**Collaborative palletiser on a lift column: product brief**

**Who and why**
- Public food-aid and medical stores stack cartons by hand, and staff are hurt doing it.
- They buy by framework tender: fixed price, written proof of each figure, one machine for every depot.
- We want a six-axis collaborative arm on a lift column, with its controls and a short infeed conveyor.

**Work**
- Payload 20 kg at the tool flange, gripper included, with cartons kept upright.
- Cartons up to 10 kg, 400 × 300 to 600 × 400 mm, six a minute.
- Pallets up to 1200 × 1000 mm on either side, stacked to 2400 mm above the floor.
- Lift travel 600 mm.

**Site**
- Floor space, without pallets: 3.3 × 1.4 m.
- Mass, with conveyor: 750 kg at most.
- Depots move the machine by fork-lift truck: forks 160 × 65 mm at 550 mm centres.
- Supply 220 V, 3000 W at most; compressed air at 0.6 MPa.
- Carton dust and splashes: IP54.

**Must fit**
- Packing lines that deliver at 640 mm.
- Tools with an ISO 9409-1-50-4-M6 flange.

**Safety**
- People work beside it without a fence: contact limits to ISO/TS 15066.
- Finger gaps at the lift to ISO 13854 (25 mm).
- A power cut or a broken drive part must not drop the load.

**Volume and cost**
- 150 a year.
- Production cost below 35,000 dollars, so that we can win on price.

**Design reasoning**

## What the far corner of the pallet asks for

I put each pallet beside the base, centred on the arm, with its near edge 420 mm from the arm's axis. On a 1200 × 1000 pallet the farthest 400 × 300 carton then has its centre 400 mm along and 1270 mm out, a radius of 1331 mm.

The arm has two links of 850 mm. Its tool axis passes the base axis 182 mm to the side, so the links must span √(1331² − 182²) = 1319 mm. At that span the wrist can rise √(1700² − 1319²) = 1073 mm above the shoulder. The cups hang 414 mm below the wrist.

| Lift | Shoulder height | Highest carton top at the far corner |
|---|---|---|
| Down | 1400 mm | 2059 mm |
| Up 600 mm | 2000 mm | 2659 mm |

The 2400 mm stack therefore needs the lift. The arm can still reach the conveyor with the lift up, so the lift only has to move between layers.

## Where the lift goes

| Choice | Taken | Other | Why the other loses |
|---|---|---|---|
| Guide | Square column rising out of the cabinet | Carriage on an open mast | Rails and screw would stand in carton dust, beside people |
| Thrust | Ball screw, 32 × 10 | Belt hoist | On a 60 mm pulley, 1560 N × 0.03 m = 47 N m, so a 2.4 N m servo needs a large reducer |
| Joints | Three sizes, two of each | One size throughout | Large drives at the wrist add 20 kg × 1.7 m × 9.81 = 334 N m at the shoulder, which passes its reducer's average limit |
| Housings | Sand castings | Milled from solid | The large one needs a 244 × 196 × 214 mm block of 28 kg, most of it cut away |

One base carries lift and cabinet, so a depot moves them as one unit. The conveyor unscrews from the rear skirt. The fork ways are 224 × 92 mm at 554 mm centres, and the arm's axis lies within 2 mm of the middle between them.

## Lifting 160 kg and keeping it up

Column, arm and load come to about 160 kg (estimated), or 1560 N.

- **Drive:** 2.4 N m × 2 (belt) × 2π / 0.010 m × 0.9 = 2.7 kN, against 1.56 kN.
- **Speed:** 200 mm/s needs 1200 rpm at the screw and 2400 rpm at the servo.
- **Holding:** the load turns the screw with 1560 × 0.010 / 2π = 2.5 N m, less friction. The servo has a brake, and a second brake of 10 N m sits on the screw itself, so a broken belt can't drop the arm.
- **Guides:** with the arm stretched over the conveyor, the rails see about 970 N m. Over 245 mm between block pairs, that is 2.0 kN a block, against a rating of 38.7 kN.
- **Column:** 230 mm square, 5 mm wall. Under 630 N m, its bending over the 700 mm above the blocks moves the tool by about 0.1 mm. The blocks travel with the column, so this is the same at both ends.

The hood over the drag chain could trap fingers against the roof. With its steel 28 mm above the roof, 25 mm would be left as the lift touches its buffers, 3 mm down, but only 10 mm once it pressed these 15 mm buffers flat. The steel therefore stops 25 + 3 + 15 = 43 mm above the roof. A soft safety edge fills most of that gap. The conduit's holder on the column stands 44 mm above the roof for the same reason.

## What each joint must hold

Worst case: 20 kg at full stretch, tool upright. Link masses are estimates.

| Axis | Load | Rated / average limit / peak (N m) |
|---|---|---|
| J1 | No gravity load; swings about 93 kg m² | 523 / 819 / 1147 |
| J2 | 20 × 1.70 × 9.81 = 334, plus links: about 630 N m | 523 / 819 / 1147 |
| J3 | 20 × 0.85 × 9.81 = 167, plus links: about 230 N m | 178 / 281 / 459 |
| J4 | 20 × 0.142 × 9.81 = 28 N m | 178 / 281 / 459 |
| J5 | Near zero, as the load hangs under the axis | 52 / 64 / 107 |
| J6 | No gravity load | 52 / 64 / 107 |

J2 and J3 pass their rated torque at full stretch but stay under the average limit. Their motors can give 8.2 × 160 × 0.75 = 984 N m and 3.8 × 120 × 0.75 = 342 N m continuously. The brakes hold 8 × 160 = 1280 N m at J2 and 4 × 120 = 480 N m at J3.

The upper tube is 120 × 6 mm: 630 N m / 58,300 mm³ = 11 MPa. The forearm tube, 96 × 5 mm, sees 7 MPa. Both are sized for stiffness, not strength.

## Getting wires through and heat out

In every joint of the arm, reducer, motor, brake and encoders sit round a hollow shaft. The motor case has a skirt whose front end lies in the housing's bore and leads heat into it. Power and bus leads run through the hollow shafts, necks and link tubes from one drive board to the next. They reach the arm by a drag chain beside the column. Four 8 mm air tubes run outside the arm in a 24 mm conduit, so a worn tube can be changed without opening a joint.

## Holding a taped carton

The smallest carton is 400 × 300 mm, and the outer cups span 292 × 284 mm, so all 42 land on it. Each 40 mm cup has a flow restrictor, so a leak at a tape edge doesn't empty the bar. Each of the two bars has its own ejector. Its valve stays open without current, as one that closed would end the suction in a power cut. After work the air is therefore uncoupled by hand.

The gripper weighs about 7 kg, which leaves 13 kg for the carton. The conveyor's rollers stand 103 mm apart, so a carton with its 400 mm side along the line rests on at least three.

## Materials and processes at 150 a year

| Pieces | Material | Process | What it asks of the shape |
|---|---|---|---|
| Base, mast, column | S235 | Laser cut or sawn, welded | Rail seats and bearing seat machined after welding |
| Cabinet skin, conveyor rails | DC01 | Laser cut, folded where needed | One sheet thickness for the skin |
| Backplate | Galvanised DX51D | Laser cut, folded, tapped | No paint under earth contacts |
| Joint housings | A356 | Sand cast, T6, machined | 4.5 to 6 mm walls, cored inside |
| Joint caps | PC-ABS | Injection moulded | 0.6° draft, 3 mm wall |
| Hubs, motor cases, tube ends | 6061-T6 | Turned, drilled | Round forms |
| Rotor shafts, encoder hubs | C45 | Turned; shaft journals ground | Bearing seats in steel |
| Gripper bars | 6063-T6 | Extruded, sawn, drilled | Vacuum chamber and screw ports in the section |

Reducers, motors, brakes, encoders, rails, ball screw, servo, cups, rollers and the cabinet's electrics are bought.

## Building and opening it

1. Weld the base, then bolt on the mast with its rails, add screw, servo and belt, and fit the column.
2. Fit the backplate and lower the cabinet over the lift. Wide sill holes let the roof be centred on the column.
3. Build the arm from foot to wrist, reaming the dowel holes through neck and spigot with each joint closed.
4. Fit caps, gripper, doors and conveyor.

A joint cap comes off with four screws and gives access to its board. A hatch behind the control door opens the way to servo and belt. The pallet on the door side must be moved first, as it leaves only 200 mm in front of the doors.

## Check against the brief

| Target | Verdict |
|---|---|
| 20 kg at the flange | Met with the tool upright: 630 of 819 N m at J2 and 230 of 281 N m at J3. Not with it level: a 13 kg carton, its centre 0.51 m from J5, needs 65 N m even without the gripper's own weight, against an average limit of 64 |
| 10 kg cartons, 400 × 300 to 600 × 400 mm | Met in weight and width: 13 kg left; about 530 mm between conveyor sides. Grip is to be tested: 98 N on 42 cups of 1257 mm² takes 1.9 kPa of vacuum at rest, and leaks at the tape decide whether the ejectors must grow |
| Six a minute | To be tested with the floor clear, missed with people near; a 107° swing takes about 1.3 s of the 10 s |
| 2400 mm stack, 1200 × 1000 pallet | Met by reach: 2659 mm at the far corner |
| 600 mm lift | Met: 606 mm between the buffers |
| 3.3 × 1.4 m | Met: 2.98 × 1.25 m |
| 750 kg | Not shown until weighed: base 255, mast and drive 98, column and arm 147, cabinet 120 and conveyor 62 kg make 682 kg (estimated), only 9 % under. The deck is 15 mm; at 25 mm it would add 113 kg and miss |
| Forks | Met: 160 × 65 mm forks in 224 × 92 mm ways, whose centres are 4 mm wider |
| 220 V, 3000 W | To be tested. Arm supply and lift servo total 3150 W, so the controller caps what they give together at 2000 W. With 240 W for the controls, at 85 % efficiency, and the conveyor's 120 W motor at 50 % (both estimated), the machine draws 2240 / 0.85 + 120 / 0.5 = 2875 W |
| 0.6 MPa air | Met: the ejectors are rated for it |
| IP54 | To be tested for arm and electrics. Only brushes close the lift's bay, so its servo, screw brake, switches, belt monitor, valves, lamps and safety edge are each bought to IP54 or better. The conveyor's gear motor, speed controller and photo eyes, and the cabinet's touchscreen, buttons, isolator, glands and locks have no rating named yet, and must get one |
| 640 mm infeed | Met in height: rollers at 639 mm on levelling feet. The first roller stands 155 mm inside the conveyor's end, so a 400 × 300 mm carton with its 300 mm side along the line tips in, its centre being 150 mm from its front. A roller must be added there; whether the carton then crosses smoothly is to be tested |
| ISO flange | Met: four M6 on a 50 mm circle, 31.5 mm recess, 6 mm dowel |
| ISO/TS 15066 | Missed at full speed: the swing averages 1.87 rad × 1.33 m / 1.3 s = 1.9 m/s, while the 20 kg load alone against a 40 kg chest allows 280 / √(25,000 × 13.3) = 0.49 m/s, and the arm's own mass lowers that. Slower contact is to be tested |
| 25 mm finger gap | Met at the hood's steel: 43 mm over the lift's stroke, and 43 − 3 − 15 = 25 mm with the buffers pressed flat. The soft edge's stopping is to be tested. Missed under the air conduit, which hangs about 8 mm above the roof with the lift down |
| No dropped load | Power cut: the brakes hold by calculation; the gripper may sink about 25 mm before they close. The ejectors work on while air comes; how long the cups keep a carton without it is to be tested. Broken part: met for the lift's belt, pulleys and servo; missed for its ball screw, its nut and the joints' reducers, as the brakes sit on their input side |
| 35,000 dollars | Not costed. Shared joint sizes, sand castings and flat laser-cut sheet serve it |

## What comes next

The model below has none of this yet; all six hold up its release, as do the roller missing at the infeed and the IP ratings not yet named.

1. Lift: a catcher that grips the mast by itself if the column drops.
2. J2, J3, J4: output-side brakes for over 630, 230 and 28 N m; size and mass to be worked out.
3. Safety scanners that slow the arm near people. Counting the arm's own mass, two 2.5 m swings then take over 10 s, though one is empty, so ask the buyer if six a minute may need a clear floor.
4. Conduit 25 + 3 + 15 − 8 = 35 mm higher. It hangs free between the column and J2, so its length and holders have to be worked out and tried over J1's whole turn.
5. An air tank sized by the ejectors' use until the carton is taken off, in case the air fails with the power; check its bulk and weight against the site's limits.
6. Weigh and cost it all; about 68 kg are left, and 1, 2 and 5 must fit into them.

design.py (build123d, millimetres) builds the pieces and their assembly, and ends with product, the parts list, where each made piece names the folder of its shop programs. Part 1 of 5:

FILE: design.py
"""Collaborative palletizer: a six-axis 20 kg arm on a 600 mm lift column, with its cabinet, base and infeed conveyor."""

import math
from functools import cache

from build123d import *


# ---------------------------------------------------------------- Axes. x = 0 is the cabinet's rear wall
ARM_X, SHOULDER_Z = 355, 1400
UPPER_ARM, FOREARM, STROKE = 850, 850, 600
JOINT_GAP = 2  # between a housing's nose and the next link
SEAL_LAND = 8  # the reducer's output lies this far inside the nose
FIT = 0.1  # comes off every spigot
BOND = 0.1  # play of a bonded seat
PILOT_H, LEAD_IN = 3, 0.5
SLOT_PLAY = (1, 0.05)  # of a dowel in its radial slot, along and across
DIAMOND_PLAY, DIAMOND_LAND, DIAMOND_FLANK = 0.05, 0.2, 30  # of a diamond dowel's head: play, each land as a share of the diameter, and the flanks' angle
DIAMOND_END = 0.3  # the head ends this far off the floor of the reducer's hole, which keeps the dowel in


class Size:
    """One size of joint. z runs along its axis from the output to the cap, x along its neck; z = 0 is the neck's axis."""

    def __init__(self, **sizes):
        vars(self).update(sizes)
        self.output = SEAL_LAND - self.nose
        self.dowel_depth = 1.5 * self.dowel
        self.diamond_l = self.dowel_depth - DIAMOND_END
        self.seat = self.output + self.out_z
        self.ring_top = self.seat + 3.6 * self.flange_m
        self.back = self.seat + self.depth
        self.input = self.back + self.in_z
        self.floor = self.back + self.floor_t
        self.stack_low = self.floor + self.back_m + 2 + self.winding
        self.stack_top = self.stack_low + self.stack
        self.case_top = self.stack_top + self.winding + 4
        self.bearing_z = self.case_top - 1
        self.plate_top = self.case_top + 11
        self.brake_top = self.plate_top + self.brake_h
        self.reader_z = self.brake_top + 8
        self.reader_d = self.ring_d + 18
        self.head_bearing_z = self.reader_z + READER_T + 7
        self.head_top = self.head_bearing_z + BEARING_W + 1.5
        self.board_z = self.head_top + BOARD_POST
        self.tube_d, self.tube_low, self.tube_top = self.tube[0] - 0.2, self.output - self.hub_t + 3, self.board_z - 0.5
        self.tie_r = (self.case_d + self.stator_d) / 4


READER_T, BOARD_POST, BOARD_T, BEARING_W, STUD = 2, 5, 1.6, 7, 6
CAP_WALL, CAP_DRAFT = 3, 0.6
FOAM_T, FOAM_GAP, GASKET_T, GASKET_GAP = 2, 1.35, 1.5, 1.25  # sponge under the caps and rubber in the gripper, free and squeezed
CAP_SCREW_ANGLES = (45, 120)  # about the joint's axis and about the bulge's
LEDGE_SLOPE, NECK_BLEND, CORE_BLEND = 12, 4, 3
# Each reducer is the largest that its housing takes. Its rated torque is that for 2000 rpm without a pause; over a cycle the three sizes bear
# 819, 281 and 64 N m on average. The motors give that much for good through a gear of 75 %, and the reducers' peak at their peak current (amps).
LARGE = Size(
    name="Large", d=196, bulge=26, nose=108, ledge=90, neck=120, neck_d=186, top=156, rim_high=106, rim_low=38, crown=20, cap_m=4,
    wall=6, socket=168, socket_depth=20, radial_m=6, radial_l=20, radial_n=12,
    frame=45, ratio=160, rated=523, peak=1147, speed=120, flange_d=186, flange_t=16, flange_pcd=173, flange_n=18, flange_m=6, flange_l=30, body=160, waist=146, depth=44,  # reducer
    out_z=32, out_d=134, out_pcd=100, out_m=8, out_l=30, out_n=12, pilot=70, dowel=8, shank=6, shank_l=12, hub_t=18, hub_room=120,  # its output
    in_z=8, in_d=70, in_shaft=62, in_bore=52, in_pcd=61, in_m=4, in_l=70, back_boss=84, back_pcd=98, back_m=5, back_l=16,  # its input
    stator_d=115, stack=50, winding=6.5, air_d=87, rotor_bore=72, torque=8.2, watts=2400, amps=60, lead=4.5, notch=(16, 5), case_d=136, floor_t=6, tie_m=4, tie_l=20,  # motor
    bearing=(50, 65), shaft_bore=36, collar=53, brake_seat=48, flat=2, ring_seat=46, ring_d=64, tube=(32, 2),  # rotor shaft
    brake_d=108, brake_h=26, brake_r=48, brake_m=5, brake_l=35, brake_nm=8, post_r=60, post_m=3, post_l=45, post_flats=10,
    board_d=132, board_bore=28, stretch=0, board_l=18, pegs=14.25, pad=(-40, -31, 20),  # drive board
    plugs=dict(bore=(0, -40), bore_bus=(-17, -40), neck=(48, 0), neck_bus=(58, 17), encoder=(-46, 38), brake=(-40, -44)),  # their mouths
    grams=dict(case=5400, output=1900, input=750, stack=1400, windings=300, rotor=680, brake=950, disc=120, bearing=50))
MEDIUM = Size(
    name="Medium", d=152, bulge=52, nose=92, ledge=72, neck=96, neck_d=144, top=148, rim_high=96, rim_low=22, crown=18, cap_m=4,
    wall=5, socket=126, socket_depth=18, radial_m=5, radial_l=20, radial_n=8,
    frame=32, ratio=120, rated=178, peak=459, speed=150, flange_d=142, flange_t=11, flange_pcd=129, flange_n=12, flange_m=5, flange_l=20, body=115, waist=105, depth=32,  # reducer
    out_z=25, out_d=97, out_pcd=72, out_m=6, out_l=25, out_n=12, pilot=50, dowel=6, shank=4, shank_l=8, hub_t=16, hub_room=86,  # its output
    in_z=7, in_d=52, in_shaft=40, in_bore=32, in_pcd=42, in_m=3, in_l=55, back_boss=58, back_pcd=70, back_m=4, back_l=12,  # its input
    stator_d=85, stack=38, winding=5.5, air_d=63, rotor_bore=51, torque=3.8, watts=1100, amps=30, lead=3.2, notch=(12, 4), case_d=103, floor_t=5, tie_m=4, tie_l=20,  # motor
    bearing=(30, 42), shaft_bore=22, collar=34, brake_seat=29, flat=1.5, ring_seat=27, ring_d=44, tube=(20, 1),  # rotor shaft
    brake_d=80, brake_h=22, brake_r=35, brake_m=4, brake_l=30, brake_nm=4, post_r=46, post_m=3, post_l=42, post_flats=10,
    board_d=110, board_bore=21, stretch=10, board_l=18, pegs=5.7, pad=(-39, -23, 10),  # drive board
    plugs=dict(bore=(0, -33), wrist=(17, -30), bore_bus=(-17, -36), neck=(36, 0), neck_bus=(46, 17), encoder=(-48, 30), brake=(-43, -36)),  # their mouths
    grams=dict(case=2300, output=750, input=280, stack=630, windings=130, rotor=280, brake=480, disc=55, bearing=26))
SMALL = Size(
    name="Small", d=98, bulge=24, nose=72, ledge=58, neck=68, neck_d=90, top=100, rim_high=58, rim_low=16, crown=10, cap_m=3,
    wall=4.5, socket=76, socket_depth=16, radial_m=4, radial_l=12, radial_n=8,
    frame=20, ratio=100, rated=52, peak=107, speed=180, flange_d=88, flange_t=8, flange_pcd=81, flange_n=12, flange_m=3, flange_l=14, body=74, waist=68, depth=25,  # reducer
    out_z=19, out_d=62, out_pcd=42, out_m=4, out_l=20, out_n=8, pilot=28, dowel=4, shank=3, shank_l=6, hub_t=13, hub_room=51,  # its output
    in_z=6, in_d=34, in_shaft=25, in_bore=20, in_pcd=27, in_m=2.5, in_l=35, back_boss=39, back_pcd=47, back_m=3, back_l=10,  # its input
    stator_d=60, stack=20, winding=4.5, air_d=43, rotor_bore=33, torque=0.9, watts=280, amps=8.5, lead=1.8, notch=(8, 3), case_d=72, floor_t=4, tie_m=2.5, tie_l=16,  # motor
    bearing=(20, 32), shaft_bore=15, collar=22, brake_seat=19, flat=0.8, ring_seat=18, ring_d=32, tube=(14, 1),  # rotor shaft
    brake_d=56, brake_h=19, brake_r=24.5, brake_m=2.5, brake_l=25, brake_nm=1.3, post_r=31.5, post_m=2.5, post_l=40, post_flats=5,
    board_d=68, board_bore=15, stretch=12, board_l=16, pegs=0, pad=(-29, -17, 7),  # drive board
    plugs=dict(bore=(0, -16), bore_bus=(-14, -24), neck=(27, 0), neck_bus=(27, 14), encoder=(-34, 18), brake=(-31, -24)),  # their mouths
    grams=dict(case=680, output=230, input=80, stack=160, windings=55, rotor=75, brake=210, disc=22, bearing=19))
TIE_START, POST_START, FLAT_AT, STRIP_T = 30, 90, 60, 1.6
ARM_CORES, WRIST_CORES = (5, 5, 4), (2.4, 2.4, 3)  # two silicone cores of 6 or 1.5 mm2 for 48 V, and the bus cable

UPPER_Y = -(LARGE.neck + JOINT_GAP + LARGE.nose)
FOREARM_Y = UPPER_Y + MEDIUM.nose + JOINT_GAP + MEDIUM.neck
TOOL_Y = FOREARM_Y - (SMALL.nose + JOINT_GAP + SMALL.neck)
ELBOW_Z, WRIST_X = SHOULDER_Z + UPPER_ARM, ARM_X - FOREARM

# ---------------------------------------------------------------- Links
UPPER_TUBE, FOREARM_TUBE = (120, 6), (96, 5)  # diameter and wall
TUBE_STOP = 12  # a tube ends this far from the neck's face
SHOULDER_CONE = dict(size=LARGE, tube=UPPER_TUBE, d=134, cone=42, length=72, m=5, screw=12, start=270)
ELBOW_CONE = dict(size=MEDIUM, tube=UPPER_TUBE, d=132, cone=36, length=66, m=5, screw=12, start=270)
FOREARM_COLLAR = dict(size=MEDIUM, tube=FOREARM_TUBE, d=108, cone=0, length=46, m=4, screw=10, start=180)
WRIST_COLLAR = dict(size=SMALL, tube=FOREARM_TUBE, d=106, cone=8, length=58, m=4, screw=10, start=90)
COLLAR_SCREW_IN = 15  # one screw clocks each bonded end, on the far side
FOREARM_ROOT = 148  # from the elbow's centre to the grey flange's end
UPPER_TUBE_L = UPPER_ARM - LARGE.neck - MEDIUM.neck - 2 * TUBE_STOP
FOREARM_TUBE_L = FOREARM - FOREARM_ROOT - SMALL.neck - 2 * TUBE_STOP
FOOT_ROOM, FOOT_PCD, FOOT_GLAND_Z, FOOT_GLAND_D = 156, 175, 18, 20
CONDUIT_D, HOLDER_H, BAND_W = 24, 36, 20
BAND_Z, BAND_X, TOOL_BAND = 2068, (150, -322), (1990, -55, 30)  # on the gripper's spacer: height, bearing, and the conduit's fall

# ---------------------------------------------------------------- Tool flange (ISO 9409-1-50-4-M6) and gripper
TOOL_FACE, TOOL_D = 105, 88
ISO_BOSS, ISO_BOSS_H, ISO_PCD, ISO_RECESS, ISO_DOWEL = 63, 6.5, 50, 31.5, 6
ADAPTER_T, SPACER_PCD, SPACER_FLANGE, SPACER_D, SPACER_L, SPACER_BORE, SPACER_FOOT_PCD = 12, 74, 8, 48, 180, 20, 34
BRIDGE, BRIDGE_SCREWS = (130, 250, 12), [(x, y) for x in (-50, 50) for y in (-110, -50, 50, 110)]
BAR_L, BAR_W, BAR_H, BAR_Y, END_CAP_T = 286, 130, 48, 80, 16
BAR_WALL, BAR_FLOOR, END_CAP_FLOOR, BAR_PORT = 4, 6, 4, (58, 17)  # walls and screw ports
CUP_D, CUP_PITCH, CUP_ROWS, CUP_H, STEM_H = 40, 42, (7, 3), 46, 11
AIR_PORT, BLOW_PORT, EXHAUST_PORT = (-128, 0), (-122, 36), (-80, 0)
EJECTOR_SCREWS = [(-110, 0), (-96, 0)]
BAR_TOP = ELBOW_Z - TOOL_FACE - ADAPTER_T - SPACER_L - BRIDGE[2]

# ---------------------------------------------------------------- Base
BASE_X0, BASE_X1, BASE_Y, BASE_H = -426, 1290, 400, 140
OUTRIGGER_W, OUTRIGGER_Y = 170, 615
DECK_T, SKIRT_T = 15, 10
FORK_X, FORK_W, FORK_H = (-32, 522), 224, 92
PAD, PAD_Z, PAD_FRONT_Y, PAD_REAR_Y = (100, 56, 12), 44, 300, 550
SKIRT_H, OUTRIGGER_X = BASE_H - DECK_T, BASE_X0 + OUTRIGGER_W / 2
ANCHOR_HOLES = [(-29, 520), (29, 520), (0, 580)]

# ---------------------------------------------------------------- Cabinet
CAB_L, CAB_Y, CAB_TOP, SLOPE_X, CORNER_R = 1270, 220, 1165, 935, 40
SHEET, BEND_R, TUBE, TUBE_WALL, TUBE_R = 2, 2, 40, 2, 4
WALL_END, INSIDE_Y, INSIDE_TOP = CAB_L - CORNER_R, CAB_Y - SHEET, CAB_TOP - SHEET
FRAME_Y = INSIDE_Y - TUBE / 2
SLOPE_SUM = SLOPE_X + CAB_TOP - SHEET * math.sqrt(2)  # x + z on the slope's underside
FRAME_SUM, DOOR_SUM = SLOPE_SUM - 1, 2034
DOOR_X, DOOR_Z, DOOR_GAP, DOOR_DEPTH = ((47, 557), (611, 1185)), (195, 1116), 3, 20
POST_X = (DOOR_X[0][1] + DOOR_X[1][0]) / 2
HINGE_Z, HINGE, HINGE_HOLE, HINGE_PIN_H, DOOR_SWING = (260, 655, 1050), 40, 13, 6, 178
HINGE_X = (DOOR_X[0][1] - DOOR_GAP / 2, DOOR_X[1][0] + DOOR_GAP / 2)
LOCKS = ([(88, 905, 180), (88, 400, 180)], [(1078, 900, 45), (1141, 400, 0)])  # x, z and the way the tongue points
PULL_X, PULL_Z, PULL = (117, 1115), 655, (34, 100, 16)
PANEL_HOLE, GLAND_HOLE = 22.5, 20.5  # IEC 60947-5-1 buttons, M20 glands
WELL_S, WELL, SCREEN = 180, (270, 310, 45), (236, 290)
BUTTON_S, BUTTON_Y, LAMP_X, LAMP_Y = 392, (-110, 110), 768, 90
VENT, FAN_Z, EXHAUST_AT = 125, 265, (60, 1000)
ROOF_OPENING = [(120, 58, 10), (ARM_X - 123, 58, 5), (ARM_X - 123, 123, 14), (ARM_X + 123, 123, 14)]  # half of it, round the chain and the column
SILL_SCREW_X, SILL_HOLE, SEAL_LIP, SEAL_SQUEEZE = (150, 750), 12, 5, 1.5  # the wide holes let the roof be centred on the column
BAY_X, BAY_Y, BAY_VENT_AT, HATCH, HATCH_AT = 804, -186, (-90, 1000), (140, 300), (712, 380)  # the wall between the lift's bay and the sealed control bay
ENTRY_AT, ENTRY, ENTRY_PITCH = (30, 680), (50, 206), 22
ENTRY_WAYS = {"servo": 9, "encoder": 6, "conveyor": 8, "eyes": 6, "belt": 4, "door": 4, "switch 0": 4, "switch 1": 4, "arm 0": 5, "arm 1": 5, "arm 2": 4, "edge": 4,
              "mains": 8, "earth": 4, "valves": 5, "brake": 5, "lamp 0": 4, "lamp 1": 4}
ANCHOR_Z, ANCHOR_T, AIR_LANES, GROMMET_D, HARNESS_GROMMET_D = 700, 3, (-39, -21, 21, 39), 13, 20  # the drag chain's fixed end
ISOLATOR_AT, DOOR_SWITCH_AT = (100, 760), (-159, LOCKS[0][1][1])  # on the rear wall, as y and z
GLANDS = {"mains": (20, (0, 270)), "conveyor": (16, (70, 240)), "eyes": (16, (115, 240))}  # thread and place
ISOLATOR_WAYS = {"supply": (0, -6, 12), "mains": (0, 7, 8), "earth": (9, 3, 4), "shell": (-9, 3, 4)}  # through its shroud: y, z and size
COUPLING_AT, BULKHEAD_AT, REGULATOR_AT, VALVES_AT = (-150, 975), (-150, 498), (-140, 630), (-90, 840)
BACKPLATE_X, BACKPLATE_Y, BACKPLATE_TOP, BACKPLATE_T = (810, 1190), 168, 810, 4
BACKPLATE_FEET = [(x, BACKPLATE_Y - 32) for x in (850, 1000, 1150)]
PLATE_EARTH, WALL_EARTH, TRAY_EARTH, LOCK_WASHER_T, LUG_T, LUG_L = (1120, 230), (140, 330), (70, -235), 0.5, 0.8, 18  # earth points
RAIL_Z, DIN_L = (730, 570), 340  # EN 60715 rails
DIN_UNITS = {  # rail, x, width, height, depth
    "Breaker": (0, 849, 36, 85, 75), "Contactor": (0, (891, 937), 45, 80, 90), "Safety relay": (0, 983, 45, 100, 115), "Control supply": (0, 1027, 40, 125, 113),
    "Arm breaker": (0, 1057, 18, 85, 75), "Terminal row": (0, 1117, 100, 55, 45), "Mains filter": (1, 861, 60, 100, 70), "Control breaker": (1, 901, 18, 85, 75),
    "Conveyor breaker": (1, 920, 18, 85, 75), "Conveyor relay": (1, 938, 16, 80, 70), "Motion controller": (1, 1027, 160, 110, 80), "Shunt regulator": (1, 1138, 60, 100, 90)}
PLATE_UNITS = {"Arm supply": (925, 345, 178, 270, 64), "Lift drive": (1070, 380, 60, 170, 170), "Braking resistor": (1140, 380, 40, 170, 30)}  # x, z, width, height, depth

# ---------------------------------------------------------------- Lift
COLUMN, COLUMN_WALL, COLUMN_R, COLUMN_LOW, COLUMN_TOP, HEAD_T = 230, 5, 10, 178, 1168, 15
COVER, COVER_T, COVER_Z, COVER_HOLES = (170, 122), 3, 1044, (140, 92)
ARM_PLATE, ARM_PLATE_T, ARM_BOLTS = 200, 25, 164
HAND_HOLE, ARM_PLATE_BORE = 80, 100
ARM_SEAT = COLUMN_TOP + ARM_PLATE_T
CHAIN_X, CHAIN, CHAIN_PITCH = 203, (50, 100), 46
CHAIN_R, CHAIN_LOOP_Z, CHAIN_SCREWS = 63, 354, [(-40, -30), (-40, 30)]
ANCHOR_X = CHAIN_X - 2 * CHAIN_R
HOOD_X, HOOD_TOP, HOOD_LOW, HOOD_SCREW_X, EDGE_SCREWS = (88, 250), 1241, 1172, (268, 288), [(105, 1225), (135, 1225)]
HOOD_SKIRT, EDGE_W = CAB_TOP + 43, 12  # leaves 25 for fingers with the lower buffers pressed flat
CONDUIT_START = (440, 1228)
CARRIAGE_X, CARRIAGE_T, CARRIAGE_H, MAST_Y, OVERTRAVEL = ARM_X + COLUMN / 2, 14.5, 330, 175, 3
GUIDE_Y, GUIDE_H, BLOCK_Z, GUIDE_Z, GUIDE_PITCH, GUIDE_HOLES = 145, 45, (225, 470), (165, 1125), 80, 12  # size 30 profile rails
MAST_X, MAST_POST, MAST_TOP, MAST_SKIM = CARRIAGE_X + CARRIAGE_T + GUIDE_H, (100, 60, 10), 1140, 0.5
MAST_FOOT_X, MAST_FOOT_T, MAST_BOLTS = (380, 800), 20, [(x, y) for x in (410, 670, 770) for y in (-148, 148)]
SCREW_X, SCREW_D, SCREW_LEAD, NUT_Z, NUT_PCD = 575, 32, 10, 407, 65
NUT_ANGLES, BRACKET, BRACKET_SCREWS = (0, 45, 135, 180, 225, 315), (20, 180, 90, 60), [(y, z) for y in (-60, 60) for z in (15, 45)]
SHELF_Z, SHELF_T, SHELF_END, SUPPORT, SUPPORT_PCD, SUPPORT_PILOT = 240, 15, 770, (25, 75, 28), 58, 2
SCREW_Z = SHELF_Z + SHELF_T - SUPPORT_PILOT + SUPPORT[2]
SHELF_CLAMPS = [(20, -80), (20, 80)]  # by these holes the shelf is held on the mill
SERVO_HOLES, SERVO_SHAFT_L, SERVO_PLATE, SLIDE_SCREWS, SLIDE = 63.6, 40, (100, 160, 8), (60, 128), (-10, 3)  # the servo slides to fit and tension its belt
BELT_CENTRES, PULLEY_D, BELT_Z, BELT_W = 133.6, (75.3, 37.1), 219, 15  # HTD 5M, 48 and 24 teeth, belt 450
SHAFT_END, PULLEY_KEY, MONITOR_AT = SHELF_Z - SERVO_SHAFT_L, (20, 214), (62, -30)  # the keys' length and height; the monitor stands over the belt's edge
KEY_W, KEY_DEPTH, END_WASHER = 6, 3.5, (28, 3)  # DIN 6885
BRAKE_D, BRAKE_H, BRAKE_PCD, BRAKE_HUB, BRAKE_KEY = 103, 43, 90, 20, (14, MAST_TOP - 10)  # on the ball screw, under the mast's head
THREAD_L = MAST_TOP - BRAKE_H - 7 - SCREW_Z
BUFFER_X, BUFFER_Y, TOP_BUFFER_X, BUFFER_POST, SWITCH_Z = 478, 60, 503, 30, (NUT_Z, NUT_Z + BRACKET[3] + STROKE)
NUT_D, NUT_PLAY, TOP_BEARING = 50, 1, (20, 47, 14)
TOP_SEAT = TOP_BEARING[1] + 0.02  # H7: the outer ring floats
MAST_LOW, POST_CAP_T = BASE_H + MAST_FOOT_T, 15

# ---------------------------------------------------------------- Conveyor
CONV_X, CONV_Y, CONV_Z, CONV_T, CONV_LIP = (-1675, -425), 300, (560, 640), 3, 45
ROLLER_D, ROLLER_Z, ROLLER_X0, ROLLER_PITCH, ROLLERS, DRIVEN_ROLLER = 50, 614, -1523, 103, 11, 5
LANE_D, LANE_Y, LANE_W = 43, (250, 266), 10
LEG_X, LEG_Y, LEG_LOW, STRETCHER_Z, STRETCHER = (-1583, -532), 275, 65, 142, 35
LEG_PLATE, LEG_BOLTS, STRETCHER_HOLES = (94, 40, 4), 70, 74
STOP_TOP, STOP_LIP, STOP_SCREW_Y, STOP_SCREW_Z, TIE_SCREW, RAIL_END_T = 680, (25, 14), 284, (577, 623), (-1662, 611), 5
GUARD_X, GUARD_Y, GUARD_TOP, GUARD_LOW, GUARD_FLANGE, GUARD_SCREW_X = (-1655, -427), 236, 652, 582, 22, [-1597 + 288 * k for k in range(4)]
EYE, EYE_HOLES, STOP_EYE_Z, GUARD_EYE = (39, 20, 14), 26, 606, (-448, 270)
TRAY_X, TRAY_W, TRAY_LOW, TRAY_LIP, SWITCH_BOX_D = -962, 230, 375, 40, 111
BOX_VENT, BOX_SIDE_SCREWS, BOX_FRONT_SCREWS = (72, 105), [(22, 47), (22, 150)], (81, 15)
BOX_FRONT, BOX_FLOOR, BOX_TOP = 5 + CONV_T - CONV_Y, TRAY_LOW + CONV_T, CONV_Z[0] - 0.5 - SHEET  # the switch box's inside
TRAY_HOLE_Y, TRAY_GROMMET_D, TRAY_WINDOW, TROUGH_Y = 65 - CONV_Y, 9, (110, 100), GUARD_Y - 6
GEARMOTOR_X, GEARMOTOR_Y, GEARMOTOR_Z, GEARMOTOR_HOLES = ROLLER_X0 + (DRIVEN_ROLLER + 0.5) * ROLLER_PITCH, 227, 450, 73.5
SHEAVE_Z, SHEAVE_W = sum(LANE_Y) / 2 - GEARMOTOR_Y, LANE_Y[1] - LANE_Y[0] + LANE_W  # the gear motor's pulley spans both lanes
DOCK_Y, DOCK_W, DOCK_SCREW_Z = 50, 240, 96

# ---------------------------------------------------------------- ISO metric screws
PITCH = {2.5: 0.45, 3: 0.5, 4: 0.7, 5: 0.8, 6: 1, 8: 1.25, 10: 1.5, 12: 1.75, 16: 2}
CORE = {2.5: 2.05, 3: 2.5, 4: 3.3, 5: 4.2, 6: 5, 8: 6.8, 10: 8.5, 12: 10.2, 16: 14}
CLEAR = {2.5: 2.9, 3: 3.4, 4: 4.5, 5: 5.5, 6: 6.6, 8: 9, 10: 11, 12: 13.5, 16: 17.5}
HEAD = {2.5: 4.5, 3: 5.5, 4: 7, 5: 8.5, 6: 10, 8: 13, 10: 16, 12: 18, 16: 24}
KEY = {2.5: 2, 3: 2.5, 4: 3, 5: 4, 6: 5, 8: 6, 10: 8, 12: 10, 16: 14}
NUT_H, WASHER_T, THICK_WASHER = {4: 3.2, 8: 6.8, 12: 10.8}, 1.6, (21, 4)
SUNK, FLUSH = 2.24, 0.3  # ISO 10642 heads, and how far they lie under a round face

UP, CUT = (Align.CENTER, Align.CENTER, Align.MIN), Mode.SUBTRACT
X, Y, Z = Vector(1, 0, 0), Vector(0, 1, 0), Vector(0, 0, 1)


# ================================================================ Features
def frame(origin, z=Z, x=None):
    return Location(Plane(origin, x_dir=x or (Y if abs(Vector(z).X) > 0.9 else X), z_dir=z))


def polar(r, angle):
    return r * math.cos(math.radians(angle)), r * math.sin(math.radians(angle))


def circle_of(r, count, z, start=0, way=Z):
    """Places on a bolt circle, looking along way."""
    return [frame((*polar(r, start + 360 * k / count), z), way) for k in range(count)]


def round_about(r, count, z, start=None):
    """Places round a cylinder, looking outward."""
    angles = [(180 / count if start is None else start) + 360 * k / count for k in range(count)]
    return [frame((*polar(r, a), z), (*polar(1, a), 0), Z) for a in angles]


def corners(dx, dy, z=0, way=Z):
    return [frame((x * dx / 2, y * dy / 2, z), way) for x in (-1, 1) for y in (-1, 1)]


def brick(x0, x1, y0, y1, z0, z1, mode=Mode.ADD):
    with Locations(((x0 + x1) / 2, (y0 + y1) / 2, (z0 + z1) / 2)):
        Box(abs(x1 - x0), abs(y1 - y0), abs(z1 - z0), mode=mode)


def disc(d, z0, z1, mode=Mode.ADD):
    with Locations((0, 0, min(z0, z1))):
        Cylinder(d / 2, abs(z1 - z0), align=UP, mode=mode)


def outline(points, plane=Plane.XY):
    """A sketch through points; a third number rounds that corner."""
    if sum(a[0] * b[1] - a[1] * b[0] for a, b in zip(points, points[1:] + points[:1])) < 0:
        points = points[::-1]
    with BuildSketch(plane) as sketch:
        Polygon(*[p[:2] for p in points], align=None)
        for p in points:
            if len(p) > 2:
                fillet(sketch.vertices().sort_by_distance((*p[:2], 0))[0], p[2])
    return sketch.sketch


def turn(points, edge=0.0, mode=Mode.ADD):
    """Revolves a half section of (diameter, z) about z, with a lead-in on every square outside corner."""
    points = [Vector(d / 2, z) for d, z in points]
    hand = sum(a.cross(b).Z for a, b in zip(points, points[1:] + points[:1]))
    section = []
    for a, b, c in zip(points[-1:] + points, points, points[1:] + points[:1]):
        u, v = (a - b).normalized(), (c - b).normalized()
        broken = edge and b.X > 0 and abs(u.dot(v)) < 0.01 and v.cross(u).Z * hand > 0 and min((a - b).length, (c - b).length) > 2.5 * edge
        section += [b + u * edge, b + v * edge] if broken else [b]
    revolve(outline([(p.X, p.Y) for p in section], Plane.XZ), Axis.Z, mode=mode)


def ring(inner, outer, z0, z1, edge=0.0):
    turn([(inner, z0), (outer, z0), (outer, z1), (inner, z1)], edge)


def hexagon(flats, z0, z1, mode=Mode.ADD):
    extrude(outline([polar(flats / math.sqrt(3), 60 * k) for k in range(6)], Plane.XY.offset(z0)), z1 - z0, mode=mode)


@cache
def cutter(*steps):
    with BuildPart() as tool:
        turn([(0, steps[0][1]), *steps, *([(0, steps[-1][1])] if steps[-1][0] else [])])
    return tool.part


def bore(places, *steps):
    """Sinks a round hole of (diameter, depth) steps at each place."""
    add([place * cutter(*((d, -depth) for d, depth in steps)) for place in places], mode=CUT)


def drilled(places, d, depth):
    bore(places, (d, -1), (d, depth))


def seated(place, d, depth):
    """A bore with a lead-in."""
    bore([place], (d + 4 * LEAD_IN, -LEAD_IN), (d, LEAD_IN), (d, depth))


def blind(places, d, depth):
    bore(places, (d, -1), (d, depth), (0, depth + 0.3 * d))


def dowel_slot(place, d, depth):
    """Along the place's x, which points away from a pilot: the pilot centres the piece, and the dowel only clocks it."""
    with BuildSketch(Plane(place)) as plan:
        SlotOverall(d + SLOT_PLAY[0], d + SLOT_PLAY[1])
    extrude(plan.sketch, -depth, mode=CUT)


def tapped(places, m, grip):
    """Blind threads for screws that enter by grip."""
    full = math.ceil(2 * (grip + 1.5 * PITCH[m])) / 2
    deep = full + 2 * PITCH[m]
    bore(places, (m, -1), (m, full), (CORE[m], full), (CORE[m], deep), (0, deep + 0.3 * CORE[m]))


def countersunk(places, m, depth):
    """The places are those of the screws' heads."""
    bore(places, (SUNK * m + 2, -1), (CLEAR[m], (SUNK * m - CLEAR[m]) / 2), (CLEAR[m], depth))


def counterbored(places, m, sink, depth):
    bore(places, (HEAD[m] + 1, -1), (HEAD[m] + 1, sink), (CLEAR[m], sink), (CLEAR[m], depth))


def bent(points, t, r, plane):
    """The section of a bent sheet: points run along one face, and the metal lies to their left."""
    line = [Vector(*p) for p in points]
    ways = [(b - a).normalized() for a, b in zip(line, line[1:])]
    near, far = [], []
    for p, u, v in zip(line, ways[:1] + ways, ways + ways[-1:]):
        q, side = p + Z.cross(u + v) * (t / (1 + u.dot(v))), u.cross(v).Z
        radii = [(), ()] if abs(side) < 1e-6 else [(r + t,), (r,)][::1 if side > 0 else -1]
        near.append((p.X, p.Y, *radii[0]))
        far.append((q.X, q.Y, *radii[1]))
    return outline(near + far[::-1], plane)


def inset(points, by):
    """An anticlockwise outline, moved in."""
    line = [Vector(*p) for p in points]
    ways = [(b - a).normalized() for a, b in zip(line, line[1:] + line[:1])]
    moved = [p + Z.cross(u + v) * (by / (1 + u.dot(v))) for p, u, v in zip(line, ways[-1:] + ways, ways)]
    return [(p.X, p.Y) for p in moved]


def tray(points, t, r, depth, way=1, sides=None):
    """A sheet on z = 0 within an anticlockwise outline, its sides folded toward way."""
    floor = inset(points, r + t)
    extrude(outline(floor), t, dir=Z * way)
    for k in sides or range(len(floor)):
        before, a, b, after = (Vector(*floor[(k + n) % len(floor)]) for n in (-1, 0, 1, 2))
        u = (b - a).normalized()
        a, b = a + u * (t / 2) * (u.dot(a - before) > 1), b - u * (t / 2) * (u.dot(after - b) > 1)  # a relief at blunt corners
        out = (b - a).normalized().cross(Z)
        plane = Plane(a, x_dir=out, z_dir=out.cross(Z * way))
        extrude(bent([(-1, 0), (r + t, 0), (r + t, depth)], t, r, plane), (b - a).length, dir=(b - a).normalized())


def rectangle(x0, x1, y0, y1, r=None):
    return [(x, y, r) if r else (x, y) for x, y in ((x0, y0), (x1, y0), (x1, y1), (x0, y1))]


def centred(w, h, r=None):
    return rectangle(-w / 2, w / 2, -h / 2, h / 2, r)


def on_top(points, z):
    return [Pos(x, y, z) for x, y in points]


def box_tube(w, h, wall, length, r):
    extrude(outline(centred(w, h, r)), length)
    extrude(outline(centred(w - 2 * wall, h - 2 * wall, r - wall if r > wall else None)), length, mode=CUT)


# ================================================================ Joints: housings and caps
def egg(j, less, z):
    with BuildSketch(Plane.XY.offset(z)) as sketch:
        with Locations((-j.bulge / 2, 0)):
            SlotCenterToCenter(j.bulge, j.d - 2 * less)
    return sketch.sketch


def rim(j, above=0.0):
    """The slanted plane between housing and cap."""
    fall = Vector(j.d + j.bulge, 0, j.rim_high - j.rim_low)
    return Plane((j.d / 2, 0, j.rim_high), x_dir=fall, z_dir=fall.cross(Y)).offset(above)


def rim_z(j, x):
    return j.rim_high - (j.d / 2 - x) * (j.rim_high - j.rim_low) / (j.d + j.bulge)


def post_d(j):
    return HEAD[j.cap_m] + 3.5


def cap_posts(j):
    """Where the cap's four standoffs stand on the housing."""
    r = j.d / 2 - j.wall - post_d(j) / 2 - 1
    spots = [(x - back, side * y) for back, (x, y) in zip((0, j.bulge), (polar(r, a) for a in CAP_SCREW_ANGLES)) for side in (-1, 1)]
    return [(x, y, round(rim_z(j, x) - 4)) for x, y in spots]


def cap_standoff(j, z):
    """The length of the standoff that rises from z to the cap's boss."""
    return 5 * math.floor((j.top - z - 3.5 * j.cap_m) / 5)


def neck_frame(j):
    return frame((j.neck, 0, 0), X, Y)


def neck_screws(j, sink=STRIP_T + FLUSH):
    """Round a neck whose face is z = 0."""
    return round_about(j.neck_d / 2 - sink, j.radial_n, -j.socket_depth / 2)


def neck_dowels(j, sink=STRIP_T + FLUSH):
    """Between every other pair of screws. They are reamed in with the neck closed, and carry its torque and bending without play."""
    return round_about(j.neck_d / 2 - sink, j.radial_n // 2, -j.socket_depth / 2, 0)


def neck_holes(j, neck):
    wall = (j.neck_d - j.socket) / 2
    countersunk([neck * p for p in neck_screws(j)], j.radial_m, wall + 1)
    drilled([neck * p for p in neck_dowels(j)], j.dowel, wall + 1)


def flange_screws(j, z):
    return circle_of(j.flange_pcd / 2, j.flange_n, z, 180 / j.flange_n, -Z)


def holder_seat(j):
    return frame((-3, -j.d / 2, 0), -Y, Z)


@cache
def housing_skin(j, stock=0.0):
    """The outside, with stock on the three faces that are machined."""
    reach = j.d / 2 + j.bulge + 1
    with BuildPart() as skin:
        extrude(egg(j, 0, -j.ledge), j.ledge + j.top)
        turn([(j.d - 2, -j.ledge), (2 * reach, -j.ledge), (2 * reach, -j.ledge + (j.bulge + 2) * math.tan(math.radians(LEDGE_SLOPE)))], mode=CUT)
        disc(j.d - 2, -j.nose - stock, -j.ledge)
        with Locations(frame((0, 0, 0), X, Y)):
            disc(j.neck_d, 0, j.neck + stock)
        fillet(skin.edges(Select.NEW).filter_by(lambda edge: edge.length > j.d / 4), NECK_BLEND)
        split(bisect_by=rim(j, stock), keep=Keep.BOTTOM)
    return skin.part


@cache
def housing_room(j, stock=0.0, prints=1.0):
    """The cored inside."""
    with BuildPart() as collar:
        disc(j.d, -j.nose, j.ring_top)
    with BuildPart() as throat:
        with Locations(frame((0, 0, 0), X, Y)):
            disc(j.socket - 12, 0, j.neck + prints)
        add(collar.part, mode=CUT)
    floor = j.wall - j.ledge + j.bulge * math.tan(math.radians(LEDGE_SLOPE))
    with BuildSketch(Plane.XY.offset(floor)) as crescent:
        with Locations((-j.bulge, 0)):
            Circle(j.d / 2 - j.wall)
        Circle(j.d / 2, mode=CUT)
        fillet(crescent.vertices().filter_by(lambda v: abs(v.Y) > 1), round(j.bulge / 5))
    with BuildPart() as room:
        extrude(crescent.sketch, j.ring_top - floor)
        fillet(room.edges().group_by(Axis.Z)[0], CORE_BLEND)
        extrude(egg(j, j.wall, j.ring_top), j.rim_high + prints - j.ring_top)
        for x, y, z in cap_posts(j):  # bosses under the cap's posts
            w, side = post_d(j) / 2 + 1.5, math.copysign(1, y)
            lug = [(x - w, y - side * w, w - 1), (x + w, y - side * w, w - 1), (x + w, side * j.d), (x - w, side * j.d)]
            extrude(outline(lug, Plane.XY.offset(z - 4 * j.cap_m)), j.top, mode=CUT)
        add(throat.part)
        disc(j.body - 2 * stock, -j.nose - prints, j.ring_top)
        disc(j.flange_d + 1 - 2 * stock, -j.nose - prints, j.seat - stock)
        with Locations(neck_frame(j)):
            disc(j.socket - 2 * stock, stock - j.socket_depth, prints)
    return room.part


def make_neck_strip(j):
    """Covers a neck's screws, flush."""
    with BuildPart() as strip:
        ring(j.neck_d - 2 * STRIP_T, j.neck_d, -j.socket_depth, 0)
    return strip.part


def make_housing(j):
    with BuildPart() as strip_seat:
        ring(j.neck_d - 2 * STRIP_T, j.d, -j.socket_depth, 1)
    with BuildPart() as housing:
        add(housing_skin(j))
        add(housing_room(j), mode=CUT)
        seated(frame((0, 0, -j.nose), -Z), j.flange_d + 1, 1)
        seated(frame((0, 0, j.seat), -Z), j.body, 1)
        seated(neck_frame(j), j.socket, 1)
        tapped(flange_screws(j, j.seat), j.flange_m, j.flange_l - j.flange_t)
        add(neck_frame(j) * strip_seat.part, mode=CUT)
        neck_holes(j, neck_frame(j))
        for x, y, z in cap_posts(j):
            drilled([Pos(x, y, z + 12)], post_d(j) + 0.5, 12)
            tapped([Pos(x, y, z)], j.cap_m, STUD)
        if j is LARGE:  # for the conduit's holder
            drilled([holder_seat(j)], 5, j.wall + 2)
    return housing.part


def cap_screws(j):
    return [Pos(x, y, z + cap_standoff(j, z) + CAP_WALL) for x, y, z in cap_posts(j)]


def cap_skin(j, less):
    with BuildPart() as skin:
        extrude(egg(j, less, j.rim_low), j.top - less - j.rim_low, taper=CAP_DRAFT)
        fillet(skin.edges().group_by(Axis.Z)[-1], j.crown - less)
    return skin.part


def make_cap(j):
    flare = 2 * j.top * math.tan(math.radians(2 * CAP_DRAFT))
    with BuildPart() as hollow:
        add(cap_skin(j, CAP_WALL))
        bore([place * Pos(0, 0, -CAP_WALL) * Rot(180, 0, 0) for place in cap_screws(j)], (post_d(j) + 1, 0), (post_d(j) + 1 + flare, j.top))  # bosses
    with BuildPart() as cap:
        add(cap_skin(j, 0))
        add(hollow.part, mode=CUT)
        split(bisect_by=rim(j, FOAM_GAP), keep=Keep.TOP)
        bore(cap_screws(j), (HEAD[j.cap_m] + 0.5 + flare, -j.top), (HEAD[j.cap_m] + 0.5, 0), (CLEAR[j.cap_m], 0), (CLEAR[j.cap_m], CAP_WALL + 1))
    return cap.part


def make_cap_gasket(j):
    with BuildPart() as wall:
        extrude(egg(j, 0.3, 0), j.top)
        extrude(egg(j, j.wall - 0.3, 0), j.top, mode=CUT)
        split(bisect_by=rim(j), keep=Keep.BOTTOM)
    with BuildPart() as gasket:
        extrude(rim(j).to_local_coords(wall.faces().filter_by(rim(j))[0]), FOAM_T, dir=Z)
    return gasket.part


# ================================================================ Joints: the drive cartridge
def output_screws(j, z):
    return circle_of(j.out_pcd / 2, j.out_n, z, 180 / j.out_n, -Z)


def input_screws(j, z):
    return circle_of(j.in_pcd / 2, 6, z, 30)


def case_screws(j, z):
    return circle_of(j.back_pcd / 2, 6, z)


def dowel_place(j, way):
    return frame((j.out_pcd / 2, 0, j.output), way)


def make_reducer_case(j):
    with BuildPart() as case:
        turn([(j.out_d + 1, j.output + 1), (j.body, j.output + 1), (j.body, j.seat - j.flange_t), (j.flange_d, j.seat - j.flange_t), (j.flange_d, j.seat),
              (j.body - FIT, j.seat), (j.body - FIT, j.seat + 4), (j.waist, j.seat + 4), (j.waist, j.back), (j.back_boss - 0.02, j.back), (j.back_boss - 0.02, j.back + PILOT_H), (j.in_d + 1, j.back + PILOT_H),
              (j.in_d + 1, j.back - 6.3), (j.in_shaft + 0.1, j.back - 6.3), (j.in_shaft + 0.1, j.seat - 2), (j.out_d + 0.1, j.seat - 2), (j.out_d + 0.1, j.output + 4), (j.out_d + 1, j.output + 4)], 0.5)
        drilled(flange_screws(j, j.seat - j.flange_t), CLEAR[j.flange_m], j.flange_t + 0.1)
        drilled(case_screws(j, j.back), j.back_m, 2.5 * j.back_m)
    return case.part


def make_reducer_output(j):
    with BuildPart() as output:
        turn([(j.pilot, j.output), (j.out_d, j.output), (j.out_d, j.seat - 2.1), (j.in_shaft + 0.9, j.seat - 2.1), (j.in_shaft + 0.9, j.output + 4), (j.pilot, j.output + 4)], 0.5)
        drilled(output_screws(j, j.output), j.out_m, 2.25 * j.out_m)
        drilled([dowel_place(j, -Z)], j.dowel, j.dowel_depth)
    return output.part


def make_wave_generator(j):
    with BuildPart() as shaft:
        turn([(j.in_bore, j.output + 5), (j.in_shaft, j.output + 5), (j.in_shaft, j.back - 6), (j.in_d, j.back - 6), (j.in_d, j.input), (j.in_bore, j.input)], 0.5)
        drilled(input_screws(j, j.input), j.in_m, 9)
    return shaft.part


def make_cable_bush(d, length):
    """For a hole of d; it lines the hole from z = 0 down."""
    with BuildPart() as bush:
        ring(d - 2.6, d - BOND, -length, 0)
    return bush.part


def make_grommet(d, t):
    """For a hole of d in a sheet whose face is z = 0."""
    with BuildPart() as grommet:
        turn([(d - 2.6, 1.5), (d + 4, 1.5), (d + 4, 0), (d, 0), (d, -t), (d + 1.4, -t), (d - 0.6, -t - 2.5), (d - 2.6, -t - 2.5)])
    return grommet.part


def make_motor_case(j):
    """Its skirt lies in the housing's bore on thermal paste, and leads the motor's heat past the reducer."""
    skirt, low = j.body - FIT, j.seat + 5
    with BuildPart() as case:
        turn([(j.back_boss, j.back), (j.waist + 0.5, j.back), (j.waist + 0.5, low), (skirt, low), (skirt, j.floor), (j.case_d, j.floor), (j.case_d, j.case_top),
              (j.stator_d + 0.05, j.case_top), (j.stator_d + 0.05, j.stack_low), (j.stator_d - 3.5, j.stack_low), (j.stator_d - 3.5, j.floor), (j.back_boss, j.floor)], 0.5)
        drilled(case_screws(j, j.floor), CLEAR[j.back_m], j.floor_t + 1)
        tapped(circle_of(j.tie_r, 3, j.case_top, TIE_START), j.tie_m, j.tie_l - 11)
    return case.part


def make_stator(j):
    with BuildPart() as stack:
        ring(j.air_d, j.stator_d, j.stack_low, j.stack_top)
        with Locations((0, 0, j.stack_low)), PolarLocations(j.air_d / 2, 18):  # slot mouths
            Box(2.4, 1.2, j.stack, align=UP, mode=CUT)
    return stack.part


def make_windings(j):
    with BuildPart() as windings:
        for z in (j.stack_low - j.winding, j.stack_top):
            ring(j.air_d + 2.6, j.stator_d - 5.6, z, z + j.winding, 1.2)
    return windings.part


def make_rotor(j):
    with BuildPart() as rotor:
        ring(j.rotor_bore, j.air_d - 1.2, j.stack_low - 2, j.stack_top + 2, 0.4)
    return rotor.part


def make_rotor_shaft(j, stock=0.0):
    """The journal is ground to k5; stock is what the lathe leaves on it."""
    journal, seat, end = j.bearing[0] + 0.01 + stock, j.rotor_bore - 0.03, j.brake_top + 7
    with BuildPart() as shaft:
        turn([(j.shaft_bore, j.input - 4), (j.in_bore - 0.02, j.input - 4), (j.in_bore - 0.02, j.input), (j.rotor_bore + 3, j.input), (j.rotor_bore + 3, j.stack_low - 2),
              (seat, j.stack_low - 2), (seat, j.stack_top + 2), (j.collar, j.stack_top + 2), (j.collar, j.bearing_z), (journal, j.bearing_z), (journal, j.plate_top + 1),
              (j.brake_seat, j.plate_top + 1), (j.brake_seat, j.brake_top + 1), (j.ring_seat - 0.03, j.brake_top + 1), (j.ring_seat - 0.03, end), (j.shaft_bore, end)], 0.3)
        brick(j.brake_seat / 2 - j.flat, j.collar, -j.collar, j.collar, j.plate_top + 1, end, CUT)  # drives the brake's hub and the encoder's ring
        drilled(input_screws(j, j.stack_top + 2), CLEAR[j.in_m], j.stack_top + 2.5 - j.input)
    return shaft.part


def raceway(j, play):
    """Where the two rings meet: the ball row is drawn as a ridge of the outer one."""
    d = sum(j.bearing) / 2 + 1 - play
    return [(d, 0), (d, 2 - play), (d - 3, 2 - play), (d - 3, BEARING_W - 2 + play), (d, BEARING_W - 2 + play), (d, BEARING_W)]


def make_inner_race(j):
    with BuildPart() as race:
        turn([(j.bearing[0], BEARING_W), (j.bearing[0], 0), *raceway(j, 0.02)], 0.3)
    return race.part


def make_outer_race(j):
    with BuildPart() as race:
        turn([(j.bearing[1], BEARING_W), (j.bearing[1], 0), *raceway(j, 0)], 0.3)
    return race.part


def make_wave_washer(j):
    with BuildPart() as washer:
        ring(j.bearing[1] - 5, j.bearing[1] - 0.6, 0, 2)
    return washer.part


def notch_end(j):
    """The x at which the notch for the motor's wires ends."""
    return j.lead + 4 - j.stator_d / 2


def make_end_plate(j):
    low, floor, seat = j.case_top - PILOT_H, j.bearing_z + BEARING_W + 2, j.bearing[1] + 0.01
    with BuildPart() as plate:
        turn([(seat, low), (j.stator_d, low), (j.stator_d, j.case_top), (j.case_d, j.case_top), (j.case_d, j.plate_top), (j.bearing[1] - 5, j.plate_top),
              (j.bearing[1] - 5, floor), (seat, floor)], 0.5)
        drilled(circle_of(j.tie_r, 3, j.plate_top, TIE_START), CLEAR[j.tie_m], 11.5)
        drilled(circle_of(j.brake_r, 3, j.plate_top), j.brake_m, 15)
        tapped(circle_of(j.post_r, 3, j.plate_top, POST_START), j.post_m, 6)
        extrude(outline(rectangle(-j.case_d, notch_end(j), -j.notch[0] / 2, j.notch[0] / 2, j.notch[1]), Plane.XY.offset(low)), j.plate_top - low, mode=CUT)
    return plate.part


def make_brake_magnet(j):
    hub, room = j.brake_seat + 9, 2 * j.brake_r - 2 * j.brake_m
    with BuildPart() as magnet:
        turn([(hub, 0), (j.brake_d, 0), (j.brake_d, 8), (j.brake_d - 1, 8), (j.brake_d - 1, 11), (j.brake_d, 11), (j.brake_d, j.brake_h), (hub, j.brake_h), (hub, 8), (room, 8), (room, 3), (hub, 3)])
        drilled(circle_of(j.brake_r, 3, j.brake_h), CLEAR[j.brake_m], j.brake_h + 1)
    return magnet.part


def make_brake_disc(j):
    """The disc floats on its hub's splines, simplified; the hub lies between the shaft's shoulder and the encoder's ring."""
    hub, room, top = j.brake_seat + 7, 2 * j.brake_r - 2 * j.brake_m - 1, j.brake_h + 1
    with BuildPart() as opening:
        disc(j.brake_seat + FIT, 0, top)
        brick((j.brake_seat + FIT) / 2 - j.flat, j.collar, -j.collar, j.collar, 0, top, CUT)
    with BuildPart() as rotor:
        turn([(0, 1), (hub, 1), (hub, 3.2), (room, 3.2), (room, 7.8), (hub, 7.8), (hub, top), (0, top)])
        add(opening.part, mode=CUT)
    return rotor.part


def ring_screw(r):
    return frame((r, 0, 3), X)


def make_motor_encoder_ring(j):
    with BuildPart() as track:
        ring(j.ring_seat, j.ring_d, 0, 6, 0.4)
        drilled([ring_screw(j.ring_d / 2)], 3, (j.ring_d - j.ring_seat) / 2 + 1)
    return track.part

def make_output_encoder_ring(j):
    with BuildPart() as track:
        ring(j.ring_seat, j.ring_d, 0, 5, 0.4)
    return track.part


def reader_screws(j, z):
    return circle_of(j.ring_d / 2 + 5.5, 3, z, POST_START, -Z)


def reader_socket(j):
    return round_about(j.reader_d / 2, 1, j.reader_z - 2, 150)[0]


def make_encoder_reader(j):
    """Reads the rotor's ring below it and the output's above, each across 1 mm. Its socket opens outward."""
    with BuildPart() as reader:
        ring(j.tube[0] + 3, j.reader_d, j.reader_z, j.reader_z + READER_T)
        with Locations(reader_socket(j)):
            brick(-2, 2.5, -5, 5, -7, -1)
        drilled(reader_screws(j, j.reader_z), CLEAR[2.5], READER_T + 1)
    return reader.part


def hub_screw(j, r):
    return round_about(r, 1, j.head_top + 2.3)[0]


def make_encoder_hub(j):
    """Carries the absolute ring beside its own bearing, and is set on the output tube by one screw."""
    bore_d, low, z = j.tube_d + 0.03, j.reader_z + READER_T + 1, j.head_bearing_z
    seat, journal = j.ring_seat - 0.03, j.bearing[0] - 0.02
    collar = min(j.tube[0] + 8, journal)
    step = [(journal, z + BEARING_W), (collar, z + BEARING_W)] if collar < journal else []
    with BuildPart() as hub:
        turn([(bore_d, low), (seat, low), (seat, z - 1), (j.bearing[0] + 3, z - 1), (j.bearing[0] + 3, z), (journal, z), *step, (collar, j.tube_top), (bore_d, j.tube_top)], 0.3)
        drilled([hub_screw(j, collar / 2)], 3, (collar - bore_d) / 2 + 1)
    return hub.part


def make_encoder_plate(j):
    """Centres the reader on the hub's bearing, and takes the heat of the board's bridge down its posts."""
    low, floor, under, z = j.reader_z, j.reader_z + READER_T, j.plate_top + j.post_l, j.head_bearing_z
    pilot, boss, seat = j.reader_d + 0.05, j.reader_d + 4, j.bearing[1] + 0.02
    with BuildPart() as plate:
        turn([(pilot, low), (boss, low), (boss, under), (j.board_d, under), (j.board_d, j.head_top), (j.bearing[1] - 4, j.head_top), (j.bearing[1] - 4, z + BEARING_W),
              (seat, z + BEARING_W), (seat, z), (j.ring_d + 4, z), (j.ring_d + 4, floor), (pilot, floor)], 0.3)
        drilled(circle_of(j.post_r, 3, j.head_top, POST_START), CLEAR[j.post_m], j.head_top - under + 1)
        tapped(reader_screws(j, floor), 2.5, 4)
    return plate.part


def make_gap_pad(j):
    x0, x1, y = j.pad
    with BuildPart() as pad:
        brick(x0, x1, -y, y, 0, BOARD_POST)
    return pad.part


def hexagon_post(m, length, flats):
    hexagon(flats, 0, length)
    disc(m, -STUD, 0)
    drilled([Pos(0, 0, length)], m, STUD + 1)


def make_reader_post(j):
    with BuildPart() as post:
        hexagon_post(j.post_m, j.post_l, j.post_flats)
    return post.part


def make_cap_standoff(m, length):
    with BuildPart() as post:
        hexagon_post(m, length, m + 2.5)
    return post.part


def make_board_post(j):
    with BuildPart() as post:
        ring(j.post_m + 0.2, 2 * j.post_m, 0, BOARD_POST)
    return post.part


def plug_pegs(j):
    """Of the motor's Mega-Fit plug, which the two larger joints have."""
    return [(10 - j.stretch - j.board_d / 2, y) for y in (-j.pegs, j.pegs) if y]


def make_drive_board(j):
    """The two smaller ones are stretched into the housing's bulge. The bore, like the output tube's, passes the harness with its plugs on."""
    with BuildPart() as board:
        with BuildSketch():
            with Locations((-j.stretch / 2, 0)):
                SlotCenterToCenter(j.stretch, j.board_d) if j.stretch else Circle(j.board_d / 2)
            Circle(j.board_bore / 2, mode=CUT)
        extrude(amount=BOARD_T)
        drilled(circle_of(j.post_r, 3, BOARD_T, POST_START), j.post_m + 0.2, 3)
        if plug_pegs(j):
            drilled(on_top(plug_pegs(j), BOARD_T), 3, 3)
    return board.part


def make_output_tube(j):
    """Ground all over its outside, and bonded into the hub in a jig that holds it true."""
    with BuildPart() as tube:
        ring(j.tube[0] - 2 * j.tube[1], j.tube_d, 0, j.tube_top - j.tube_low)
    return tube.part


def make_joint_seal(j):
    with BuildPart() as seal:
        outer, lip = j.flange_d + 1.3, j.socket - FIT - 0.6  # as free: both press
        turn([(outer, 0.5), (outer, 7.5), (outer - 4, 7.5), (outer - 4, 3), (j.socket + 4, 3), (j.socket + 3, 6), (lip, 6), (lip, 4.5), (j.socket + 2, 0.5)])
    return seal.part


# ================================================================ What the reducers' outputs carry
def output_face(j):
    """The start of a half section: the output tube's seat, the pilot and the land that the seal runs on."""
    tube, land = j.tube_d + 0.03, j.socket - FIT
    return [(j.tube[0] - 2 * j.tube[1], j.tube_low), (tube, j.tube_low), (tube, j.output + PILOT_H), (j.pilot - 0.02, j.output + PILOT_H), (j.pilot - 0.02, j.output), (land, j.output)]


def output_room(j, d):
    return [(d, j.output - j.hub_t), (j.tube[0] - 2 * j.tube[1], j.output - j.hub_t)]


def shank_seat(j):
    """Reamed H7 for the diamond dowel."""
    blind([dowel_place(j, Z)], j.shank, j.shank_l + 1.5)


def output_holes(j):
    drilled(output_screws(j, j.output - j.hub_t), CLEAR[j.out_m], j.hub_t + 0.5)
    shank_seat(j)


def spigot_holes(j, place):
    """For the radial screws and dowels of the neck that lies at place."""
    wall = (j.neck_d - j.socket + FIT) / 2
    tapped([place * p for p in neck_screws(j, wall)], j.radial_m, j.radial_l + STRIP_T + FLUSH - wall)
    blind([place * p for p in neck_dowels(j, wall)], j.dowel, 2.5 * j.dowel + STRIP_T + FLUSH - wall + 1.5)


def next_neck(j):
    return frame((0, 0, -j.nose - JOINT_GAP), Z, Y)


def make_output_hub(j):
    end = -j.nose - JOINT_GAP - j.socket_depth
    with BuildPart() as hub:
        turn([*output_face(j), (j.socket - FIT, end), (j.hub_room, end), *output_room(j, j.hub_room)], 0.6)
        output_holes(j)
        spigot_holes(j, next_neck(j))
    return hub.part


def foot_hole():
    return round_about(LARGE.d / 2 - 1, 1, ARM_SEAT - SHOULDER_Z + FOOT_GLAND_Z, 270)[0]


def make_foot():
    j, low = LARGE, ARM_SEAT - SHOULDER_Z
    top = -j.nose - JOINT_GAP
    with BuildPart() as foot:
        turn([*output_face(j), (j.socket - FIT, top), (j.d - 2, top), (j.d - 2, low), (FOOT_ROOM, low), *output_room(j, FOOT_ROOM)], 0.6)
        output_holes(j)
        tapped(circle_of(FOOT_PCD / 2, 8, low, 22.5, -Z), 8, 14)
        drilled([foot_hole()], FOOT_GLAND_D, 24)
    return foot.part


def make_forearm_flange():
    j, end = MEDIUM, -FOREARM_ROOT
    top, room = -j.nose - JOINT_GAP, j.socket - 12
    with BuildPart() as flange:
        turn([*output_face(j), (j.socket - FIT, top), (j.neck_d, top), (j.neck_d, end + j.socket_depth), (j.neck_d - 2 * STRIP_T, end + j.socket_depth), (j.neck_d - 2 * STRIP_T, end),
              (j.socket, end), (j.socket, end + j.socket_depth), (room, end + j.socket_depth), *output_room(j, room)], 0.6)
        output_holes(j)
        neck_holes(j, frame((0, 0, end), -Z))
    return flange.part


def make_tool_flange():
    j, face = SMALL, -TOOL_FACE
    top, bore_d = -j.nose - JOINT_GAP, j.tube[0] - 2 * j.tube[1]
    with BuildPart() as flange:
        turn([*output_face(j), (j.socket - FIT, top), (TOOL_D + 2, top), (TOOL_D + 2, face + ISO_BOSS_H), (ISO_BOSS, face + ISO_BOSS_H), (ISO_BOSS, face), (ISO_RECESS, face), (ISO_RECESS, face + 6), (bore_d, face + 6)], 0.5)
        counterbored(output_screws(j, face), j.out_m, j.output - j.hub_t - face, j.output - face + 0.5)
        shank_seat(j)
        tapped(circle_of(ISO_PCD / 2, 4, face, 45, -Z), 6, 10)
        blind([frame((ISO_PCD / 2, 0, face), -Z)], ISO_DOWEL, 7.5)
    return flange.part


# ================================================================ Link tubes and their ends
def collar_screws(end):
    return round_about(end["d"] / 2 - FLUSH, 1, end["length"] - COLLAR_SCREW_IN, end["start"])


def tube_end(end):
    """Its spigot enters the neck whose face is z = 0; the tube is bonded into its other side."""
    j, (d, wall), length = end["size"], end["tube"], end["length"]
    low, spigot, inner = 0.5 - j.socket_depth, j.socket - FIT, min(j.hub_room, d - 2 * wall)
    shape = [(j.neck_d, 3), (end["d"], end["cone"])] if end["cone"] else [(j.neck_d, 5), (end["d"], 5)]
    room = [(inner, 0), (j.hub_room, low + 4)] if j.hub_room > inner else []
    turn([(j.hub_room, low), (spigot, low), (spigot, 0), (j.neck_d, 0), *shape, (end["d"], length), (d + 2 * BOND, length), (d + 2 * BOND, TUBE_STOP), (inner, TUBE_STOP), *room], 0.6)
    spigot_holes(j, Pos())
    countersunk(collar_screws(end), end["m"], (end["d"] - d) / 2 + 1)


def make_shoulder_cone():
    with BuildPart() as cone:
        tube_end(SHOULDER_CONE)
    return cone.part


def make_elbow_cone():
    with BuildPart() as cone:
        tube_end(ELBOW_CONE)
    return cone.part


def make_forearm_collar():
    with BuildPart() as collar:
        tube_end(FOREARM_COLLAR)
    return collar.part


def make_wrist_collar():
    with BuildPart() as collar:
        tube_end(WRIST_COLLAR)
    return collar.part


def link_tube(length, first, second):
    d, wall = first["tube"]
    ring(d - 2 * wall, d, 0, length)
    near, far = (end["length"] - COLLAR_SCREW_IN - TUBE_STOP for end in (first, second))
    for z in (near, length - far):
        drilled(round_about(d / 2, 1, z, first["start"]), first["m"], wall + 1)


def make_upper_tube():
    with BuildPart() as tube:
        link_tube(UPPER_TUBE_L, SHOULDER_CONE, ELBOW_CONE)
    return tube.part


def make_forearm_tube():
    with BuildPart() as tube:
        link_tube(FOREARM_TUBE_L, FOREARM_COLLAR, WRIST_COLLAR)
    return tube.part
